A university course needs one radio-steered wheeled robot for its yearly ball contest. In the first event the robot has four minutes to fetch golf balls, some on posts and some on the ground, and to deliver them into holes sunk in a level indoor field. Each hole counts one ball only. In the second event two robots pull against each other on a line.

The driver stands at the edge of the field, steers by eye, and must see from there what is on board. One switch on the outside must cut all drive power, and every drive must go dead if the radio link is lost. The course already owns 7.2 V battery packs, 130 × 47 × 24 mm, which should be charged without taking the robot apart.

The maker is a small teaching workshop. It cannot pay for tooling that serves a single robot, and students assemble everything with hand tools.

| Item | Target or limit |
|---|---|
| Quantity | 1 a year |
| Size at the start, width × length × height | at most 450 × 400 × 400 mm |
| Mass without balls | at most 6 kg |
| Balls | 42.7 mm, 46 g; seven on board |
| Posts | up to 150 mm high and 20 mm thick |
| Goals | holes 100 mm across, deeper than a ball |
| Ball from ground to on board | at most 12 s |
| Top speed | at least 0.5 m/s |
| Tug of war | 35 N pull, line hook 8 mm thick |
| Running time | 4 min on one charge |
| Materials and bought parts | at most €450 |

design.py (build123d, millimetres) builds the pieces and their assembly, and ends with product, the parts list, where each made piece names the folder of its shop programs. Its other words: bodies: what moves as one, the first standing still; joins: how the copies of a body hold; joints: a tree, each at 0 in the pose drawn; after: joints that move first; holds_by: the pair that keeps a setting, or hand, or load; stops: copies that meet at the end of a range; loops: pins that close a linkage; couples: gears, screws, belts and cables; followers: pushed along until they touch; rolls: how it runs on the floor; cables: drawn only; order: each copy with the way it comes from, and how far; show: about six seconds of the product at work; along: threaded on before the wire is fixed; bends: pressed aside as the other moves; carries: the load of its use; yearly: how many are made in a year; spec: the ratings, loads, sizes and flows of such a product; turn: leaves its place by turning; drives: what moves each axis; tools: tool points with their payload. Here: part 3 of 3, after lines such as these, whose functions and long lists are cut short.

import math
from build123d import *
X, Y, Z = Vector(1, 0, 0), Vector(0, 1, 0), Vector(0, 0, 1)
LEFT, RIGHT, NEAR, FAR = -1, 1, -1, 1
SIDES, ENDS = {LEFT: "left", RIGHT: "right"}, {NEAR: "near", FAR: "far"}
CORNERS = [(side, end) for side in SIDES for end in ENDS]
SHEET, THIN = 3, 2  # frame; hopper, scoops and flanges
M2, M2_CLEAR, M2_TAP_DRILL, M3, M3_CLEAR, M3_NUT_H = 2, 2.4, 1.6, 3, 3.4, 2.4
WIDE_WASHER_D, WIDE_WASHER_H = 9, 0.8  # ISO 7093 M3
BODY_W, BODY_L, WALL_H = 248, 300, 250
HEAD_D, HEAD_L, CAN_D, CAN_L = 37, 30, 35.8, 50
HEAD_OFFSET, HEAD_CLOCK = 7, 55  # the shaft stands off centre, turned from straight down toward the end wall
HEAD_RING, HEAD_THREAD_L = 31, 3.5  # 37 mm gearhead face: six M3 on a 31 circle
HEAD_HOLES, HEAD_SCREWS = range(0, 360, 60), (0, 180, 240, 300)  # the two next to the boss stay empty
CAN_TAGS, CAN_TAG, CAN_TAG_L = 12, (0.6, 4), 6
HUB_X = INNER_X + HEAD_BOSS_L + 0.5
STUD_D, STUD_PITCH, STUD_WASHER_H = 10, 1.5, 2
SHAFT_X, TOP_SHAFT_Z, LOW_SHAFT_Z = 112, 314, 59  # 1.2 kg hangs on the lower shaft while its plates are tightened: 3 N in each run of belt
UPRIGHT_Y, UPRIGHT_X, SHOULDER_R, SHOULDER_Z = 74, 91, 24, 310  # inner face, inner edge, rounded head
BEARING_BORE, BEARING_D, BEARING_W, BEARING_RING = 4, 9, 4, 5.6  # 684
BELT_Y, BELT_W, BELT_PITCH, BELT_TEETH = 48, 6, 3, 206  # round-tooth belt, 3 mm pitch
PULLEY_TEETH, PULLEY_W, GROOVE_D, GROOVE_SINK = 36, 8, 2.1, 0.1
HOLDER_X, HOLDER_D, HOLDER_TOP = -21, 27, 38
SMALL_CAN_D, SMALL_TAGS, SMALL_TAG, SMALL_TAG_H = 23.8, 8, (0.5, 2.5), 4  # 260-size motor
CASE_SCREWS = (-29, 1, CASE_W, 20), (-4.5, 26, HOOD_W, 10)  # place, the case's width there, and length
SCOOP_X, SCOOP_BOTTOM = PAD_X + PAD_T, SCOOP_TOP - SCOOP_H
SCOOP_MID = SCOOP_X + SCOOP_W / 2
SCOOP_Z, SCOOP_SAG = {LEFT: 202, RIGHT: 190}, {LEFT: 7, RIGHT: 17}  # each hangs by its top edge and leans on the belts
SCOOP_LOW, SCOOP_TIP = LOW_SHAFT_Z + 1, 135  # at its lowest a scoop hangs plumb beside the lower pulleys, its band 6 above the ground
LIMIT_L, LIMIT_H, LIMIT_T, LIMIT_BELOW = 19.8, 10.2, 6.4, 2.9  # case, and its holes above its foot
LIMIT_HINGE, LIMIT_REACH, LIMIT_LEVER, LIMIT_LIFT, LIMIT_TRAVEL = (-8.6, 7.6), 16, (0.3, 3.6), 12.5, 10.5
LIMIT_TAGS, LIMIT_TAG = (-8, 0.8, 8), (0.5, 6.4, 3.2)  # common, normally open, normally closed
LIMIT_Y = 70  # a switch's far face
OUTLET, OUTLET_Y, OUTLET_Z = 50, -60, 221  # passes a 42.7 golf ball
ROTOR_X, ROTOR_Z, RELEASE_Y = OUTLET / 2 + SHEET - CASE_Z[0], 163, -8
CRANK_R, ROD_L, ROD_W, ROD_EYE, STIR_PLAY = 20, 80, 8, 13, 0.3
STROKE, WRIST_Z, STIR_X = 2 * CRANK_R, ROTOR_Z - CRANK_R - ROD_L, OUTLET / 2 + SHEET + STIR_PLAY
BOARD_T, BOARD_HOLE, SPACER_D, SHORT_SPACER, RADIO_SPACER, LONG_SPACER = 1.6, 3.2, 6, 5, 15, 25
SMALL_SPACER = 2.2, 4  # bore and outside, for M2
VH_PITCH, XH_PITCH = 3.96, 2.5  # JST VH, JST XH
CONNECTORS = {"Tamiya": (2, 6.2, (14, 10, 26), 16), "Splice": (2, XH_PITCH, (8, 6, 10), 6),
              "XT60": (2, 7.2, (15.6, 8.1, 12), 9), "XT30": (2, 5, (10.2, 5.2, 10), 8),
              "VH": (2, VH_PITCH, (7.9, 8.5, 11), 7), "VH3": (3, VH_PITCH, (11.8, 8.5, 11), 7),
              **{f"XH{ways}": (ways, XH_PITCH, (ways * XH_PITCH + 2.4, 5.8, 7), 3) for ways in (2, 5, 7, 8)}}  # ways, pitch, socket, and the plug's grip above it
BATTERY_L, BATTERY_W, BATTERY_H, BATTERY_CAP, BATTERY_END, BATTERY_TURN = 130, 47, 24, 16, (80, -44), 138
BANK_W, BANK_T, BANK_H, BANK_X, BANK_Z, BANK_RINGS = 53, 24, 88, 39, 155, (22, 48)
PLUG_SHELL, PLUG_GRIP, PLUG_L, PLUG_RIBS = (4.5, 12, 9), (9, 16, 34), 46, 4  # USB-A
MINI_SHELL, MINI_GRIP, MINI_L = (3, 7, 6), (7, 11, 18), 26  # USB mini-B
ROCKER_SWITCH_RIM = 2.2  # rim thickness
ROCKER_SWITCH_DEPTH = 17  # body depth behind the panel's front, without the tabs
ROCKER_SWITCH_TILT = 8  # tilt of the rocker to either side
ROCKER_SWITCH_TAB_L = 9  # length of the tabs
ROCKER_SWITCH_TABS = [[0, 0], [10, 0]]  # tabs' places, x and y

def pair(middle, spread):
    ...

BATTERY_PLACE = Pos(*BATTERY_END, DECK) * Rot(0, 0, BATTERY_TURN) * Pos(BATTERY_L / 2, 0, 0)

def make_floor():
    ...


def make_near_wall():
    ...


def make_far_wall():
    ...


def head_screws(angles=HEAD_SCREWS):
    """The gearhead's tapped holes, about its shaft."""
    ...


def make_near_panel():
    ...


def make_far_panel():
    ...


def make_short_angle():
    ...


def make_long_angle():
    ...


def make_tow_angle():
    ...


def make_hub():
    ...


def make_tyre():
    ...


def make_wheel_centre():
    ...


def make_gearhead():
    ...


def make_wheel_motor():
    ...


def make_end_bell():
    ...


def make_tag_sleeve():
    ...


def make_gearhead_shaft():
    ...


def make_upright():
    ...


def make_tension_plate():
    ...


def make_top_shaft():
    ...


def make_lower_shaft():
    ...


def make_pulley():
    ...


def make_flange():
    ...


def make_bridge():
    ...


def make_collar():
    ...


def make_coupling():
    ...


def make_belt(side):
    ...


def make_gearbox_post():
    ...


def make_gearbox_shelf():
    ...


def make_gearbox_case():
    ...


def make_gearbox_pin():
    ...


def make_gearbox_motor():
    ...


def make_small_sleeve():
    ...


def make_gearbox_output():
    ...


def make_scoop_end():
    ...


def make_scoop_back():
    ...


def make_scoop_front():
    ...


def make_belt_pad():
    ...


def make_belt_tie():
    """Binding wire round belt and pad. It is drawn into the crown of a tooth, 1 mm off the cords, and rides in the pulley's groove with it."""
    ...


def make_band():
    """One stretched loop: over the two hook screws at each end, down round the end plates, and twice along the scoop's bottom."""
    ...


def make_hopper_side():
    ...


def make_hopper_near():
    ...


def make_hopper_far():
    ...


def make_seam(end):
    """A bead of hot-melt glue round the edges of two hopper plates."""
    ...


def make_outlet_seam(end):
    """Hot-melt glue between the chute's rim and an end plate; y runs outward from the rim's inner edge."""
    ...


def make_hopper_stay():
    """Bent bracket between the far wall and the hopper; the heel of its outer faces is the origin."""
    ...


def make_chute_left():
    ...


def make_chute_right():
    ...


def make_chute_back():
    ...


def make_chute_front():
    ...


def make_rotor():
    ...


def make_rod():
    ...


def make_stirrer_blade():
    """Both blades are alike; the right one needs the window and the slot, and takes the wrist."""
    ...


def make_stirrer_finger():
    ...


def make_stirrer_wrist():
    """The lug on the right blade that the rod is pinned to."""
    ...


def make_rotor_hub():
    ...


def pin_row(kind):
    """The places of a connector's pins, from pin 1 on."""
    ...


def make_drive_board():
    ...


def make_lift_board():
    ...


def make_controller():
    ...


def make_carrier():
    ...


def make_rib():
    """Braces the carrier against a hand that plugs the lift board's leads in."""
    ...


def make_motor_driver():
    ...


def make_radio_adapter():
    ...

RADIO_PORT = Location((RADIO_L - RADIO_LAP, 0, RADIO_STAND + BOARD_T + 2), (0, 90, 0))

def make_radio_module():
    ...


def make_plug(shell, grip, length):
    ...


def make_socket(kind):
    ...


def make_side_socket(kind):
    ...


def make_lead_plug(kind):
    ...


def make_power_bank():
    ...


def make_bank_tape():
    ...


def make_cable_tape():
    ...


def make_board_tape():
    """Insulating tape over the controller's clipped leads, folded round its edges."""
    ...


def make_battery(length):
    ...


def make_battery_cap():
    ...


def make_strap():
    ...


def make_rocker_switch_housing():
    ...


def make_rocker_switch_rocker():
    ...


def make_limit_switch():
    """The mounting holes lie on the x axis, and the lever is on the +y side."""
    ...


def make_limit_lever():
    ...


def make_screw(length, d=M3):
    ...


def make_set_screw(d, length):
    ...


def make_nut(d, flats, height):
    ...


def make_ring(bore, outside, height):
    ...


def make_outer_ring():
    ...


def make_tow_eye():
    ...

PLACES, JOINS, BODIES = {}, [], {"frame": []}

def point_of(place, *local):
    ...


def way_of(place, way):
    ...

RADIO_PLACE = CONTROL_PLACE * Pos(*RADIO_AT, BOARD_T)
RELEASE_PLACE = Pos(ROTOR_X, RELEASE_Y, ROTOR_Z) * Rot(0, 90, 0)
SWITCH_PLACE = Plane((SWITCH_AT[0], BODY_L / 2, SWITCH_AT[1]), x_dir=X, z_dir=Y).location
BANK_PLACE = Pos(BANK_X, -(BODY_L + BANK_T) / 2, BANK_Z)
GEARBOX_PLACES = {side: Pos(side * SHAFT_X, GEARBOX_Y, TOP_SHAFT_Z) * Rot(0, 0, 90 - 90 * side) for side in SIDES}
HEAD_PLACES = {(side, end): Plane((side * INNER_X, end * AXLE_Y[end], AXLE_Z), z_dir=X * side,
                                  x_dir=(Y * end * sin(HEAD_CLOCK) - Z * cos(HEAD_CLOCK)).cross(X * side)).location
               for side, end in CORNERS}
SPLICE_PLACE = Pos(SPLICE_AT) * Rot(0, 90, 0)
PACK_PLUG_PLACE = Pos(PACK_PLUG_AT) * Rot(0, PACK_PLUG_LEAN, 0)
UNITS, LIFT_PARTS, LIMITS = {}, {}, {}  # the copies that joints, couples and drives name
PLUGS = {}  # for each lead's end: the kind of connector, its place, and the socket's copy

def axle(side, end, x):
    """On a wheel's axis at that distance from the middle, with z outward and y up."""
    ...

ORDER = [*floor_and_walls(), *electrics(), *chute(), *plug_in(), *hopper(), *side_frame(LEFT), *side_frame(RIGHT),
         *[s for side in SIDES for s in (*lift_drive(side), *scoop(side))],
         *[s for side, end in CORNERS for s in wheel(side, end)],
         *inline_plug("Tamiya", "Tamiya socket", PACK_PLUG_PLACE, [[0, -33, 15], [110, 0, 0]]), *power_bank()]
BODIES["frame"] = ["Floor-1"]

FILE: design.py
# ---------------------------------------------------------------- cables
# Rails:
#   7.2 V, 15 A with all wheels at their limit: NiCd pack, Tamiya plug, XT60, 15 A blade fuse and the 16 A main switch, which is the stop
#     and cuts every motor and relay coil.
#   3.3 V, 3 A: LM2596 on the lift board, fed from the drive board by the feed pair, on pins 1 and 3 at both ends.
#     Each of its three motors has a resettable fuse there, which holds 1.25 A and cuts a blocked motor off.
#   5 V, 0.3 A of 2 A: power bank, USB lead, radio adapter, controller. Its ground meets the others through the signal leads.
#   3.3 V, 1 mA: a small regulator on the drive board, the reference of the wheels' current limit.
# Loads and inputs:
#   Wheel motors: each on its own DRV8874 driver on the drive board, which holds it to 3.5 A, by a yellow and green pair.
#     The controller sets each side's speed by pulse width, over the 5-core lead; without pulses the wheels coast.
#   Left lift motor, 1 A: lift board K1 (up) and K2 (down), red and black pair.
#   Right lift motor, 1 A: lift board K3 (up) and K4 (down), orange and black pair to the splice, green and white from there.
#   Release motor, 1 A: lift board K5 and K6, red and blue pair.
#   Relay coils: a ULN2003 on the lift board, set by the controller over the 7-core lead.
#   Limit switches, two on each lift: a pair each to the lift board's 8-pole socket. Each is normally closed, in the line that sets
#     the relay for its direction, so a scoop stops at both ends of its travel whatever the driver does, and can be run back.
#   Main switch: heavy red pair to the drive board's XT30.
#   There is no brake, encoder or fan: resting relays short the small motors, and the worms hold the scoops.
# The spare USB lead is taped to the near wall, so that its lowest loop stays clear of the tyre.

HEAVY, WHEEL_WIRE, THIN_WIRE, SIGNAL_WIRE, USB_LEAD = 3.2, 2, 1.5, 1.2, 3.5  # 2.5, 1, 0.35 and 0.14 mm2 in the single cores
SIGNAL_COLOURS = "red", "orange", "yellow", "green", "blue", "purple", "grey"
OUTSIDE = -BODY_L / 2 - USB_LEAD / 2 - 0.2  # a lead that lies on the near wall


def terminals(place, spots, way):
    """Where the cores of a lead end, and the way in which they leave."""
    return [point_of(place, *spot) for spot in spots], way_of(place, way)


def plug_end(kind, place, pins=slice(None)):
    """A plug's terminals, from pin 1 on."""
    _, _, (_, _, high), grip = CONNECTORS[kind]
    return terminals(place, [(x, 0, high + grip) for x in pin_row(kind)[pins]], Z)


def plug_ends(key, pins=slice(None)):
    return plug_end(*PLUGS[key][:2], pins)


def socket_end(kind, place):
    return terminals(place, [(x, 0, 0) for x in pin_row(kind)], -Z)


def tags(place, middle, spread, y, z, way):
    return terminals(place, [(x, y, z) for x in pair(middle, spread)], way)

def lead(d, colours, first, route, last):
    """Cores side by side along a route, each from its own terminal to the one of the same number; the last stretch twists to suit."""
    (starts, out), (ends, back) = first, last
    line = [sum(starts, Vector()) / len(starts), *map(Vector, route), sum(ends, Vector()) / len(ends)]
    ways = [out, *[((b - a).normalized() + (c - b).normalized()).normalized() for a, b, c in zip(line, line[1:], line[2:])], -back]
    across = [starts[-1] - starts[0] if len(starts) > 1 else X]
    for way in ways[1:-1]:
        across.append((across[-1] - way * across[-1].dot(way)).normalized())
    if len(ends) > 1:
        goal = ends[-1] - ends[0]
        twist = math.degrees(math.atan2(across[-1].cross(goal).dot(ways[-2]), across[-1].dot(goal)))
        for k, share in ((1, 1), (2, 2 / 3), (3, 1 / 3))[:len(route)]:
            across[-k] = across[-k].rotate(Axis((0, 0, 0), ways[-k - 1]), twist * share)
    cores = []
    for k, colour in enumerate(colours):
        aside = (k - (len(colours) - 1) / 2) * max(d + 0.1, XH_PITCH * (len(colours) > 2))
        points = [starts[k], *[point + side * aside for point, side in zip(line[1:-1], across[1:])], ends[k]]
        cores.append({"d": d, "finish": f"{colour} plastic", "through": [["frame", list(point), list(way)] for point, way in zip(points, ways)]})
    return cores


def small_motor(place, toward):
    """The wires are soldered across the tags, and leave to one side."""
    return tags(place, HOLDER_X, SMALL_TAGS, 0, HOLDER_TOP + SMALL_TAG_H, (Z + Y * 1.5 * toward).normalized())


def limit_ends(side, top):
    """The common and the normally closed tag; at the lower switch the wires are soldered across them, and leave inward, away from the scoop."""
    _, place = LIMITS[side, top]
    spots, way = terminals(place, [(x, -LIMIT_BELOW - LIMIT_TAG[1], 0) for x in LIMIT_TAGS[::2]], -Y)
    return spots, way if top else (way - Y * 2 - X * side * 2).normalized()


WHEEL_ROUTES = {
    (LEFT, NEAR): [(-14, -119, 56), (-6, -110, 66), (-14, -102, 76), (-40, -99, 77), (-50, -80, 80), (-46, -58, 81), (-41, -47, 72)],
    (RIGHT, NEAR): [(18, -116, 56), (10, -104, 62), (-6, -96, 66), (-26, -95, 72), (-39, -87, 73)],
    (LEFT, FAR): [(-14, 118, 58), (-8, 96, 68), (-22, 40, 74), (-34, 0, 82), (-40, -22, 75)],
    (RIGHT, FAR): [(14, 118, 58), (2, 96, 70), (-16, 36, 80), (-30, -4, 104), (-44, -36, 94), (-42, -61, 76)],
}
LIMIT_ROUTES = {
    (LEFT, True): [(-86, 67, 290), (-94, 68, 276), (-96, 68, 250), (-93, 69, 222), (-74, 70, 212), (-54, 68, 214), (-46, 60, 210), (-54, 56, 204)],
    (LEFT, False): [(-101, 61, 32), (-93, 62, 43), (-90, 69, 72), (-88, 70, 130), (-72, 70, 180), (-52, 67, 196), (-46, 60, 198), (-54, 56, 198)],
    (RIGHT, True): [(86, 67, 290), (94, 68, 276), (96, 68, 250), (92, 68, 215), (66, 70, 182), (30, 70, 174), (-20, 68, 191), (-46, 57, 193)],
    (RIGHT, False): [(101, 61, 32), (92, 62, 43), (70, 66, 54), (30, 66, 72), (-10, 66, 120), (-30, 60, 172), (-48, 56, 188)],
}
USB_LOOPS = [(35, -10, 302), (25, -9, 307), (14, -8, 303), (6, -7, 285), (-2, -7, 265), (-10, -8, 246), (-22, -8, 214), (-31, -8, 186),
             (-44, -8, 174), (-61, -8, 181), (-76, -8, 196), (-87, -6, 213), (-92, -2, 234), (-81, 0, 251), (-61, 0, 256), (-45, 0, 251), (-33, 0, 240),
             (-26, 0, 222), (-26, 0, 199), (-33, 0, 164), (-47, 0, 136), (-62, 0, 119), (-78, 0, 117), (-91, 0, 133), (-91, 0, 176), (-88, 0, 209),
             (-74, 0, 230), (-52, 0, 238), (-35, 0, 234), (-17, -4, 217), (-12, -4, 193), (-22, -4, 169), (-38, -4, 149), (-46, -5, 127),
             (-56, -8, 109), (-78, -8, 82), (-99, -8, 47), (-113, -8, 31), (-128, -8, 38), (-130, -8, 58), (-122, -10, 79),
             (-101, -14, 94), (-72, -16, 105), (-55, -10, 112)]

CABLES = [
    *lead(USB_LEAD, ["black"], terminals(BANK_PLACE, [(0, 0, BANK_H + PLUG_L)], Z),
          [*[(x, OUTSIDE + off, z) for x, off, z in USB_LOOPS], (-50, -148, 113), (-58, -134, 113), (-78, -131, 114), (-99, -130, 114),
           (-111, -116, 114), (-101, -101, 114)], terminals(RADIO_PLACE * RADIO_PORT, [(0, 0, MINI_L)], Z)),
    *lead(HEAVY, ["black", "red"], terminals(BATTERY_PLACE, [(-BATTERY_L / 2, y, BATTERY_H / 2) for y in pair(0, 2)], -X),
          [(86, -59, 51), (85, -78, 58), (95, -90, 72)], socket_end("Tamiya", PACK_PLUG_PLACE)),
    *lead(HEAVY, ["black", "red"], plug_end("Tamiya", PACK_PLUG_PLACE),
          [(107, -98, 144), (96, -109, 150), (80, -116, 150), (55, -120, 151), (44, -130, 145), (54, -141, 139), (77, -140, 147), (93, -137, 141),
           (97, -133, 124), (86, -130, 106), (62, -130, 94), (25, -130, 86), (-4, -130, 87), (-34, -128, 91), (-58, -122, 94), (-72, -105, 92),
           (-75, -89, 78)], plug_ends("battery")),
    *lead(HEAVY, ["red", "red"], plug_ends("switch"), [(-73, -8, 74), (-58, 1, 86), (-44, 34, 88), (-43, 96, 88)],
          terminals(SWITCH_PLACE, [(x, y, -ROCKER_SWITCH_DEPTH - ROCKER_SWITCH_TAB_L) for x, y in ROCKER_SWITCH_TABS], -Z)),
    *lead(WHEEL_WIRE, ["red", "black"], plug_ends("drive feed", slice(0, 3, 2)), [(-59, 0, 70), (-47, 7, 73), (-38, 17, 67), (-44, 27, 62)],
          plug_ends("lift feed", slice(0, 3, 2))),
    *[core for k, ((side, top), route) in enumerate(LIMIT_ROUTES.items()) for core in
      lead(SIGNAL_WIRE, ["grey", "white"], limit_ends(side, top), route, plug_ends("limits", slice(2 * k, 2 * k + 2)))],
    *[core for corner, route in WHEEL_ROUTES.items() for core in
      lead(WHEEL_WIRE, ["#d9b531", "#2f8079"], tags(HEAD_PLACES[corner], 0, CAN_TAGS, -HEAD_OFFSET, -HEAD_L - CAN_L - CAN_TAG_L, -Z), route, plug_ends(corner))],
    *lead(THIN_WIRE, ["red", "black"], small_motor(GEARBOX_PLACES[LEFT], -1),
          [(-77, 133, 354), (-64, 148, 332), (-62, 157, 300), (-64, 159, 268), (-66, 157, 246), (-63, 148, 238), (-70, 137, 226), (-80, 132, 198),
           (-70, 128, 174), (-45, 126, 161), (-23, 128, 174), (-10, 131, 212), (-19, 134, 248), (-41, 136, 257), (-62, 135, 253), (-70, 126, 243),
           (-58, 108, 234), (-40, 80, 214), (-38, 56, 202), (-50, 47, 198)], plug_ends(LEFT)),
    *lead(THIN_WIRE, ["orange", "black"], small_motor(GEARBOX_PLACES[RIGHT], 1),
          [(98, 136, 355), (105, 152, 335), (110, 162, 282), (114, 160, 224), (127, 158, 198), (133, 158, 171), (127, 158, 143),
           (105, 159, 117), (83, 158, 111), (75, 148, 113), (62, 136, 120), (10, 132, 146), (-40, 136, 180), (-52, 141, 203), (-45, 142, 213)],
          socket_end("Splice", SPLICE_PLACE)),
    *lead(THIN_WIRE, ["#2f8079", "white"], plug_end("Splice", SPLICE_PLACE),
          [(3, 142, 209), (19, 141, 220), (20, 141, 241), (2, 141, 264), (-29, 141, 275), (-56, 140, 273), (-73, 133, 263), (-74, 120, 244), (-56, 92, 200),
           (-42, 62, 170), (-48, 48, 164)], plug_ends(RIGHT)),
    *lead(THIN_WIRE, ["red", "blue"], small_motor(RELEASE_PLACE, -1.3),
          [(82, -42, 196), (76, -70, 205), (66, -81, 192), (60, -81, 165), (61, -78, 132), (60, -56, 108), (44, -15, 106), (4, 22, 118),
           (-36, 45, 128)], plug_ends("release")),
    *lead(SIGNAL_WIRE, SIGNAL_COLOURS, plug_ends("lifts"),
          [(62, -108, 155), (81, -94, 150), (84, -68, 128), (72, -34, 124), (40, 4, 131), (2, 30, 152), (-24, 46, 196), (-46, 49.5, 216)], plug_ends("lift signal")),
    *lead(SIGNAL_WIRE, SIGNAL_COLOURS[2:], plug_ends("wheels"),
          [(58, -108, 128), (74, -94, 120), (76, -68, 102), (60, -35, 93), (25, -10, 92), (-20, -8, 92), (-43, -10, 74)], plug_ends("drive signal")),
]

if __name__ == "__main__":

    def placed(name, piece):
        return [place * piece for place in PLACES[name]]

    assembly = Compound(children=[
        *placed("Floor", make_floor()),  # Floor
        *placed("Near wall", make_near_wall()),  # Near wall
        *placed("Far wall", make_far_wall()),  # Far wall
        *placed("Near panel", make_near_panel()),  # Near panel
        *placed("Far panel", make_far_panel()),  # Far panel
        *placed("Short angle", make_short_angle()),  # Short angle
        *placed("Long angle", make_long_angle()),  # Long angle
        *placed("Tow angle", make_tow_angle()),  # Tow angle
        *placed("Gearhead", make_gearhead()),  # Gearhead
        *placed("Wheel motor", make_wheel_motor()),  # Wheel motor
        *placed("End bell", make_end_bell()),  # End bell
        *placed("Tag sleeve", make_tag_sleeve()),  # Tag sleeve
        *placed("Gearhead shaft", make_gearhead_shaft()),  # Gearhead shaft
        *placed("Hub", make_hub()),  # Hub
        *placed("Wheel centre", make_wheel_centre()),  # Wheel centre
        *placed("Tyre", make_tyre()),  # Tyre
        *placed("Upright", make_upright()),  # Upright
        *placed("Tension plate", make_tension_plate()),  # Tension plate
        *placed("Top shaft", make_top_shaft()),  # Top shaft
        *placed("Lower shaft", make_lower_shaft()),  # Lower shaft
        *placed("Pulley", make_pulley()),  # Pulley
        *placed("Flange", make_flange()),  # Flange
        *placed("Bridge", make_bridge()),  # Bridge
        *placed("Collar", make_collar()),  # Collar
        *placed("Coupling", make_coupling()),  # Coupling
        *placed("Left belt", make_belt(LEFT)),  # Left belt
        *placed("Right belt", make_belt(RIGHT)),  # Right belt
        *placed("Gearbox post", make_gearbox_post()),  # Gearbox post
        *placed("Gearbox shelf", make_gearbox_shelf()),  # Gearbox shelf
        *placed("Gearbox case", make_gearbox_case()),  # Gearbox case
        *placed("Gearbox motor", make_gearbox_motor()),  # Gearbox motor
        *placed("Gearbox pin", make_gearbox_pin()),  # Gearbox pin
        *placed("Small sleeve", make_small_sleeve()),  # Small sleeve
        *placed("Gearbox output", make_gearbox_output()),  # Gearbox output
        *placed("Scoop end", make_scoop_end()),  # Scoop end
        *placed("Scoop back", make_scoop_back()),  # Scoop back
        *placed("Scoop front", make_scoop_front()),  # Scoop front
        *placed("Belt pad", make_belt_pad()),  # Belt pad
        *placed("Belt tie", make_belt_tie()),  # Belt tie
        *placed("Rubber band", make_band()),  # Rubber band
        *placed("Hopper side", make_hopper_side()),  # Hopper side
        *placed("Hopper near", make_hopper_near()),  # Hopper near
        *placed("Hopper far", make_hopper_far()),  # Hopper far
        *placed("Near seam", make_seam(NEAR)),  # Near seam
        *placed("Far seam", make_seam(FAR)),  # Far seam
        *placed("Near outlet seam", make_outlet_seam(NEAR)),  # Near outlet seam
        *placed("Far outlet seam", make_outlet_seam(FAR)),  # Far outlet seam
        *placed("Hopper stay", make_hopper_stay()),  # Hopper stay
        *placed("Chute left", make_chute_left()),  # Chute left
        *placed("Chute right", make_chute_right()),  # Chute right
        *placed("Chute back", make_chute_back()),  # Chute back
        *placed("Chute front", make_chute_front()),  # Chute front
        *placed("Rotor", make_rotor()),  # Rotor
        *placed("Rotor hub", make_rotor_hub()),  # Rotor hub
        *placed("Rod", make_rod()),  # Rod
        *placed("Stirrer blade", make_stirrer_blade()),  # Stirrer blade
        *placed("Stirrer finger", make_stirrer_finger()),  # Stirrer finger
        *placed("Stirrer wrist", make_stirrer_wrist()),  # Stirrer wrist
        *placed("Drive board", make_drive_board()),  # Drive board
        *placed("Lift board", make_lift_board()),  # Lift board
        *placed("Controller", make_controller()),  # Controller
        *placed("Carrier", make_carrier()),  # Carrier
        *placed("Rib", make_rib()),  # Rib
        *placed("Motor driver", make_motor_driver()),  # Motor driver
        *placed("Radio adapter", make_radio_adapter()),  # Radio adapter
        *placed("Radio module", make_radio_module()),  # Radio module
        *placed("Radio plug", make_plug(MINI_SHELL, MINI_GRIP, MINI_L)),  # Radio plug
        *placed("USB plug", make_plug(PLUG_SHELL, PLUG_GRIP, PLUG_L)),  # USB plug
        *placed("Tamiya socket", make_socket("Tamiya")),  # Tamiya socket
        *placed("Tamiya plug", make_lead_plug("Tamiya")),  # Tamiya plug
        *placed("XT60 socket", make_socket("XT60")),  # XT60 socket
        *placed("XT60 plug", make_lead_plug("XT60")),  # XT60 plug
        *placed("XT30 socket", make_socket("XT30")),  # XT30 socket
        *placed("XT30 plug", make_lead_plug("XT30")),  # XT30 plug
        *placed("VH socket", make_socket("VH")),  # VH socket
        *placed("VH plug", make_lead_plug("VH")),  # VH plug
        *placed("VH3 socket", make_socket("VH3")),  # VH3 socket
        *placed("VH3 plug", make_lead_plug("VH3")),  # VH3 plug
        *placed("XH2 socket", make_socket("XH2")),  # XH2 socket
        *placed("XH2 plug", make_lead_plug("XH2")),  # XH2 plug
        *placed("XH5 socket", make_socket("XH5")),  # XH5 socket
        *placed("XH5 side socket", make_side_socket("XH5")),  # XH5 side socket
        *placed("XH5 plug", make_lead_plug("XH5")),  # XH5 plug
        *placed("XH7 socket", make_socket("XH7")),  # XH7 socket
        *placed("XH7 side socket", make_side_socket("XH7")),  # XH7 side socket
        *placed("XH7 plug", make_lead_plug("XH7")),  # XH7 plug
        *placed("XH8 socket", make_socket("XH8")),  # XH8 socket
        *placed("XH8 plug", make_lead_plug("XH8")),  # XH8 plug
        *placed("Power bank", make_power_bank()),  # Power bank
        *placed("Bank tape", make_bank_tape()),  # Bank tape
        *placed("Cable tape", make_cable_tape()),  # Cable tape
        *placed("Board tape", make_board_tape()),  # Board tape
        *placed("Battery", make_battery(BATTERY_L - 2 * BATTERY_CAP)),  # Battery
        *placed("Battery cap", make_battery_cap()),  # Battery cap
        *placed("Battery strap", make_strap()),  # Battery strap
        *placed("Splice", make_socket("Splice")),  # Splice
        *placed("Splice plug", make_lead_plug("Splice")),  # Splice plug
        *placed("Switch housing", make_rocker_switch_housing()),  # Switch housing
        *placed("Switch rocker", make_rocker_switch_rocker()),  # Switch rocker
        *placed("Limit switch", make_limit_switch()),  # Limit switch
        *placed("Limit lever", make_limit_lever()),  # Limit lever
        *placed("Tow eye", make_tow_eye()),  # Tow eye
        *placed("Bearing outer ring", make_outer_ring()),  # Bearing outer ring
        *placed("Bearing inner ring", make_ring(BEARING_BORE, BEARING_RING, BEARING_W)),  # Bearing inner ring
        *placed("Spacer 5", make_ring(BOARD_HOLE, SPACER_D, SHORT_SPACER)),  # Spacer 5
        *placed("Spacer 15", make_ring(BOARD_HOLE, SPACER_D, RADIO_SPACER)),  # Spacer 15
        *placed("Spacer 25", make_ring(BOARD_HOLE, SPACER_D, LONG_SPACER)),  # Spacer 25
        *placed("Small spacer 1", make_ring(*SMALL_SPACER, UPRIGHT_Y - SHEET - LIMIT_Y)),  # Small spacer 1
        *placed("Small spacer 4", make_ring(*SMALL_SPACER, UPRIGHT_Y - LIMIT_Y)),  # Small spacer 4
        *placed("Screw M2x10", make_screw(10, M2)),  # Screw M2x10
        *placed("Screw M2x16", make_screw(16, M2)),  # Screw M2x16
        *placed("Screw M2x20", make_screw(20, M2)),  # Screw M2x20
        *placed("Screw M3x6", make_screw(6)),  # Screw M3x6
        *placed("Screw M3x8", make_screw(8)),  # Screw M3x8
        *placed("Screw M3x10", make_screw(10)),  # Screw M3x10
        *placed("Screw M3x12", make_screw(12)),  # Screw M3x12
        *placed("Screw M3x16", make_screw(16)),  # Screw M3x16
        *placed("Screw M3x25", make_screw(25)),  # Screw M3x25
        *placed("Screw M3x35", make_screw(35)),  # Screw M3x35
        *placed("Set screw M3x4", make_set_screw(3, 4)),  # Set screw M3x4
        *placed("Set screw M4x6", make_set_screw(4, 6)),  # Set screw M4x6
        *placed("Nut M2", make_nut(M2, 4, 1.6)),  # Nut M2
        *placed("Nut M3", make_nut(M3, 5.5, M3_NUT_H)),  # Nut M3
        *placed("Nut M6", make_nut(6, 10, 5.2)),  # Nut M6
        *placed("Nut M10", make_nut(STUD_D, 16, 8.4)),  # Nut M10
        *placed("Wide washer", make_ring(BOARD_HOLE, WIDE_WASHER_D, WIDE_WASHER_H)),  # Wide washer
        *placed("Washer M6", make_ring(6.4, 12, 1.6)),  # Washer M6
        *placed("Washer M10", make_ring(10.5, 20, STUD_WASHER_H)),  # Washer M10
    ])


def made(material, finish, *pieces):
    return {name: {"folder": name.lower().replace(" ", "_"), "material": material, "finish": finish} for name in pieces}


def bought(name, material, finish, grams, **more):
    return {"bought": name, "material": material, "finish": finish, "grams": grams, **more}


def of_body(body, piece):
    return [name for name in BODIES[body] if name.startswith(piece + "-")]


def hinge(body, at, axis, **more):
    return {"name": body, "type": "hinge", "on": "frame", "moves": body, "at": list(at), "axis": list(axis), **more}


GEARMOTOR = ("geared motor 7.2 V, 540 size wound with 80 turns, 5700 rpm, on a 37 mm spur gearhead 44:1, 130 rpm free, "
             "0.4 N m at 1.4 A, 1.2 N m at 3.5 A, 10 A at a direct stall")
GEARBOX = "worm gearbox kit with 260 motor 3 V 1 A, 555:1"
CASTOR = "solid castor wheel 100 x 30, bore 12, rubber on nylon"
BELT = "timing belt round-tooth 3 mm, 6 wide, endless, 618 long, 206 teeth"
PACK = "NiCd battery pack 7.2 V 2400 mAh, six sub-C cells, lead with Tamiya plug"
RADIO = "radio module 2.4 GHz on its USB adapter, 5 V 0.3 W"
SWITCH = "rectangular rocker switch 31 x 25, cut-out 28.5 x 22, 1-pole, 16 A"
LIMIT = "sub-miniature microswitch 20 x 10 x 6.4 with plain lever, changeover, solder tags, 5 A"
HOT_MELT, TAPE = "hot-melt resin, from the stick", "translucent cloth adhesive tape, 50 wide"
WHEELS = {f"{ENDS[end]} {SIDES[side]} wheel": (side, end) for side, end in CORNERS}
SINK, RISE = ({side: z - SCOOP_Z[side] for side in SIDES} for z in (SCOOP_LOW, TOP_SHAFT_Z))
TIPPED = {side: SCOOP_SAG[side] + SCOOP_TIP for side in SIDES}
CRANK_PIN, WRIST_PIN = ([ROTOR_X, point_of(PLACES["Rod"][0], 0, 0, 0).Y, z] for z in (WRIST_Z + ROD_L, WRIST_Z))

product = {
    "name": "Acrylic ball-collecting contest robot",
    "yearly": 1,
    "pieces": {
        **made("acrylic", "clear", "Floor", "Near wall", "Far wall", "Near panel", "Far panel", "Upright", "Tension plate", "Flange", "Bridge",
               "Gearbox post", "Gearbox shelf", "Scoop end", "Scoop back", "Scoop front", "Belt pad", "Hopper side", "Hopper near", "Hopper far",
               "Chute left", "Chute right", "Chute back", "Chute front", "Rotor", "Rod", "Stirrer blade", "Stirrer finger", "Stirrer wrist",
               "Carrier", "Rib"),
        **made("acrylic", "white plastic", "Pulley"),
        **made("aluminium 6063-T6", "aluminium", "Short angle", "Long angle", "Tow angle"),
        **made("aluminium 5052-H32", "aluminium", "Hopper stay"),
        **made("aluminium 6061-T6", "aluminium", "Hub", "Rotor hub"),
        **made("brass C360", "brass", "Top shaft", "Lower shaft"),
        **made("free-cutting steel 11SMnPb30", "blackened steel", "Collar", "Coupling"),
        **made("FR4", "#8a5a2b plastic", "Drive board", "Lift board", "Controller"),
        "Gearhead": bought(GEARMOTOR, "steel", "zinc steel", 150, threads=[
            {"male": False, "d": M3, "pitch": 0.5, "from": [x, y, 0], "to": [x, y, -HEAD_THREAD_L]} for x, y in head_screws(HEAD_HOLES)]),
        "Wheel motor": bought(GEARMOTOR, "steel", "nickel", 164),
        "End bell": bought(GEARMOTOR, "PA6", "#3a3b3e plastic", 1),
        "Gearhead shaft": bought(GEARMOTOR, "steel", "steel", 6),
        "Wheel centre": bought(CASTOR, "PA6", "black plastic", 58),
        "Tyre": bought(CASTOR, "rubber", "black rubber", 125),
        "Left belt": bought(BELT, "rubber", "black rubber", 8, flexible=True),
        "Right belt": bought(BELT, "rubber", "black rubber", 8, flexible=True),
        "Gearbox case": bought(GEARBOX, "ABS", "#222428 plastic", 32, threads=[
            {"male": False, "d": M2, "pitch": 0.4, "from": [x, -wide / 2, z], "to": [x, wide / 2, z]} for x, z, wide, _ in CASE_SCREWS]),
        "Gearbox pin": bought(GEARBOX, "steel", "zinc steel", 0.3),
        "Gearbox motor": bought(GEARBOX, "steel", "zinc steel", 28),
        "Gearbox output": bought(GEARBOX, "steel", "#2440b0 plastic", 7),
        "Belt tie": bought("binding wire 0.5 mm, soft stainless", "stainless steel 304", "steel", 0.08, flexible=True),
        "Rubber band": bought("rubber band 1.5 x 1.5, 70 laid flat", "rubber", "#d99a3c rubber", 0.3),
        "Near seam": bought(HOT_MELT, "EVA resin", "#dfe2e6 plastic", 1.7),
        "Far seam": bought(HOT_MELT, "EVA resin", "#dfe2e6 plastic", 1.9),
        "Near outlet seam": bought(HOT_MELT, "EVA resin", "#dfe2e6 plastic", 0.5),
        "Far outlet seam": bought(HOT_MELT, "EVA resin", "#dfe2e6 plastic", 0.3),
        "Motor driver": bought("H-bridge motor driver module DRV8874, 17.8 x 15.2, 4.5 to 37 V, 2.1 A steady, 6 A peak, with current limit",
                               "FR4", "green plastic", 1.6),
        "Radio adapter": bought(RADIO, "FR4", "red plastic", 5),
        "Radio module": bought(RADIO, "FR4", "blue plastic", 3),
        "Radio plug": bought("USB plug, mini-B, moulded on a 3.5 mm cable, 2 A", "PVC", "black plastic", 2.5),
        "USB plug": bought("USB plug, USB-A, moulded on a 3.5 mm cable, 2 A", "PVC", "black plastic", 7),
        **{f"{kind} {half}": bought(f"{sold} {half}, keyed, {rating}", "PA6", f"{colour} plastic", grams) for half in ("socket", "plug")
           for kind, sold, rating, colour, grams in (
               ("Tamiya", "Tamiya inline", "2 poles, 15 A", "white", 2.5), ("XT60", "XT60", "2 poles, 30 A", "yellow", 3),
               ("XT30", "XT30", "2 poles, 15 A", "yellow", 1), ("VH", "JST VH", "2 poles, 10 A", "white", 0.7), ("VH3", "JST VH", "3 poles, 10 A", "white", 1),
               *[(f"XH{ways}", "JST XH", f"{ways} poles, 3 A", "white", round(0.08 * ways, 1)) for ways in (2, 5, 7, 8)])},
        **{f"XH{ways} side socket": bought(f"JST XH side-entry socket S{ways}B-XH-A, keyed, {ways} poles, 3 A", "PA6", "white plastic", 0.1 * ways)
           for ways in (5, 7)},
        "Tag sleeve": bought("heat-shrink tube 5 mm, black", "rubber", "black rubber", 0.1),
        "Small sleeve": bought("heat-shrink tube 3 mm, black", "rubber", "black rubber", 0.04),
        "Power bank": bought("USB power bank 5 V 2 A, 6700 mAh, with its own protection and thermistor", "ABS", "black plastic", 160),
        "Bank tape": bought(TAPE, "PET", "#9ba1a9 plastic", 1.2, flexible=True),
        "Cable tape": bought(TAPE, "PET", "frosted clear", 0.4, flexible=True),
        "Board tape": bought("yellow vinyl insulating tape", "PVC", "#d8bc1e plastic", 1.8, flexible=True),
        "Battery": bought(PACK, "steel", "#8f94a6 plastic", 330),
        "Battery cap": bought(PACK, "ABS", "#a8a24e plastic", 10),
        "Battery strap": bought("hook-and-loop strap, 15 wide", "fabric", "grey fabric", 2),
        "Splice": bought("inline wire connector, socket, 2 poles, keyed, 3 A", "PA6", "black plastic", 0.5),
        "Splice plug": bought("inline wire connector, plug, 2 poles, keyed, 3 A", "PA6", "black plastic", 0.4),
        "Switch housing": bought(SWITCH, "pa66", "black plastic", 9.4),
        "Switch rocker": bought(SWITCH, "pa66", "black plastic", 3.1),
        "Limit switch": bought(LIMIT, "pbt", "black plastic", 1.6),
        "Limit lever": bought(LIMIT, "stainless steel 304", "steel", 0.15),
        "Tow eye": bought("eye bolt M6, JIS B 1168, 40 kg, steel, zinc-plated", "steel", "zinc steel", 16, threads=[
            {"male": True, "d": 6, "pitch": 1, "from": [0, 0, -15], "to": [0, 0, 0]}]),
        "Bearing outer ring": {"bought": "BEARING 684"},
        "Bearing inner ring": {"bought": "BEARING 684"},
        **{f"Spacer {long}": bought(f"round spacer M3 x {long}, bore 3.2, outside 6, nylon", "PA6", "white plastic", round(0.023 * long, 2))
           for long in (SHORT_SPACER, RADIO_SPACER, LONG_SPACER)},
        **{f"Small spacer {long}": bought(f"round spacer M2 x {long}, bore 2.2, outside 4, nylon", "PA6", "white plastic", 0.01 * long) for long in (1, 4)},
        "Wide washer": bought("large washer M3, ISO 7093, 3.2 x 9 x 0.8", "steel", "zinc steel", 0.35),
        **{f"Screw {size}": {"bought": f"ISO7045 {size}", "finish": "zinc steel"}
           for size in ("M2x10", "M2x16", "M2x20", "M3x6", "M3x8", "M3x10", "M3x12", "M3x16", "M3x25", "M3x35")},
        **{f"Set screw {size}": {"bought": f"ISO4026 {size}"} for size in ("M3x4", "M4x6")},
        **{f"Nut {size}": {"bought": f"ISO4032 {size}", "finish": "zinc steel"} for size in ("M2", "M3", "M6", "M10")},
        **{f"Washer {size}": {"bought": f"ISO7089 {size}", "finish": "zinc steel"} for size in ("M6", "M10")},
    },
    "bodies": BODIES,
    "joins": JOINS,
    "joints": [
        *[hinge(body, axle(side, end, HUB_X).position, X) for body, (side, end) in WHEELS.items()],
        *[hinge(f"{word} {shaft} shaft", (side * SHAFT_X, 0, z), Y * -side)
          for side, word in SIDES.items() for shaft, z in (("top", TOP_SHAFT_Z), ("lower", LOW_SHAFT_Z))],
        # A scoop has no rail. The belts carry it up their outer runs and, in the same movement, round the top pulleys, which tips it.
        # The ties hold it on the belts, and the gearbox's worm holds the belts. A limit switch stops it at each end.
        *[{"name": f"{word} lift", "type": "turn-slide", "on": "frame", "moves": f"{word} scoop", "at": [side * SHAFT_X, 0, SCOOP_Z[side]],
           "axis": [0, 0, 1], "about": [0, -side, 0], "range": {"slide": [SINK[side], RISE[side]], "turn": [0, TIPPED[side]]},
           "after": {f"{word} lift.turn": SCOOP_SAG[side], f"{word} lift.slide": RISE[side]},
           "holds_by": [LIFT_PARTS[side]["ties"][0 if side == RIGHT else -1], LIFT_PARTS[side]["belts"][0]]}
          for side, word in SIDES.items()],
        *[hinge(name, point_of(place, *LIMIT_HINGE, 0), way_of(place, -Z), range=[0, LIMIT_TRAVEL]) for name, place in LIMITS.values()],
        hinge("rotor", (ROTOR_X, OUTLET_Y, ROTOR_Z), -Y),
        hinge("rod", CRANK_PIN, -Y, on="rotor"),
        {"name": "stirrer", "type": "slide", "on": "frame", "moves": "stirrer", "at": WRIST_PIN, "axis": [0, 0, 1], "range": [0, STROKE]},
        hinge("rocker", point_of(SWITCH_PLACE, 0, 0, ROCKER_SWITCH_RIM / 2), way_of(SWITCH_PLACE, Y), range=[0, 2 * ROCKER_SWITCH_TILT],
              holds_by=["Switch housing-1", "Switch rocker-1"]),
    ],
    "loops": [{"between": ["rod", "stirrer"], "at": WRIST_PIN, "axis": [0, -1, 0]}],
    "followers": [{"joint": name, "between": [BODIES[name][0], LIFT_PARTS[side]["dog"]], "toward": -1} for (side, _), (name, _) in LIMITS.items()],
    "stops": [{"joint": f"{SIDES[side]} lift.{'turn' if top else 'slide'}", "at": (TIPPED if top else SINK)[side],
               "between": [LIFT_PARTS[side]["dog"], BODIES[name][0]]} for (side, top), (name, _) in LIMITS.items()],
    "couples": [
        *[{"follows": f"{word} top shaft", "drive": f"{word} lift.slide", "ratio": 360 / (PULLEY_TEETH * BELT_PITCH),
           "between": [of_body(f"{word} top shaft", "Pulley")[0], LIFT_PARTS[side]["pads"][0 if side == RIGHT else 1]],
           "belt": LIFT_PARTS[side]["belts"][0]} for side, word in SIDES.items()],
        *[{"follows": f"{word} lower shaft", "drive": f"{word} top shaft", "belt": belt,
           "between": [of_body(f"{word} {shaft} shaft", "Pulley")[k] for shaft in ("lower", "top")]}
          for side, word in SIDES.items() for k, belt in enumerate(LIFT_PARTS[side]["belts"])],
    ],
    "bends": [[belt, other] for parts in LIFT_PARTS.values() for belt in parts["belts"] for other in (parts["back"], *parts["pads"], *parts["ties"])],
    "drives": [
        *[{"joint": body, "by": [UNITS[corner][0], UNITS[corner][-1]], "rated": 0.4, "peak": 1.2, "speed": 780} for body, corner in WHEELS.items()],
        # Each lift's gearbox turns the top shaft, with 0.2 N m at 18 rpm, both to raise and to tip; it is rated here at the belts
        *[{"joint": f"{word} lift.slide", "by": [UNITS[side][0], UNITS[side][-1]], "rated": 11, "peak": 22, "speed": 33} for side, word in SIDES.items()],
        {"joint": "rotor", "by": [UNITS["release"][0], UNITS["release"][-1]], "rated": 0.2, "peak": 0.4, "speed": 108},
    ],
    "tools": [{"on": parts["back"], "at": list(point_of(parts["place"], SCOOP_MID, 0, SCOOP_BOTTOM)), "payload_kg": 0.046} for parts in LIFT_PARTS.values()],
    "rolls": {"along": [0, -1, 0], "wheels": [[body, of_body(body, "Tyre")[0]] for body in WHEELS]},
    "carries": [{"on": ["Hopper far-1"], "newtons": 3.2}],  # seven golf balls
    "cables": CABLES,
    "order": ORDER,
    "show": [
        {"move": {"roll": 150, **{f"{word} lift.turn": SCOOP_SAG[side] for side, word in SIDES.items()}}, "seconds": 0.8},
        {"move": {f"{word} lift.slide": SINK[side] + 1 for side, word in SIDES.items()}, "seconds": 1},
        {"move": {f"{word} lift.slide": RISE[side] for side, word in SIDES.items()}, "seconds": 1.6},
        {"move": {f"{word} lift.turn": TIPPED[side] - 2 for side, word in SIDES.items()}, "seconds": 1.2},
        {"move": {"roll": 0}, "seconds": 0.8},
        {"move": {"rotor": 360}, "seconds": 1.2},
    ],
    "spec": {"grams": 4900, "volts": 7.2, "size": [407, 359, 356],
             "loads": [{"on": "Tow eye-1", "newtons": 35, "way": [0, 1, 0]}]},  # what the tyres can pull in the tug of war
}
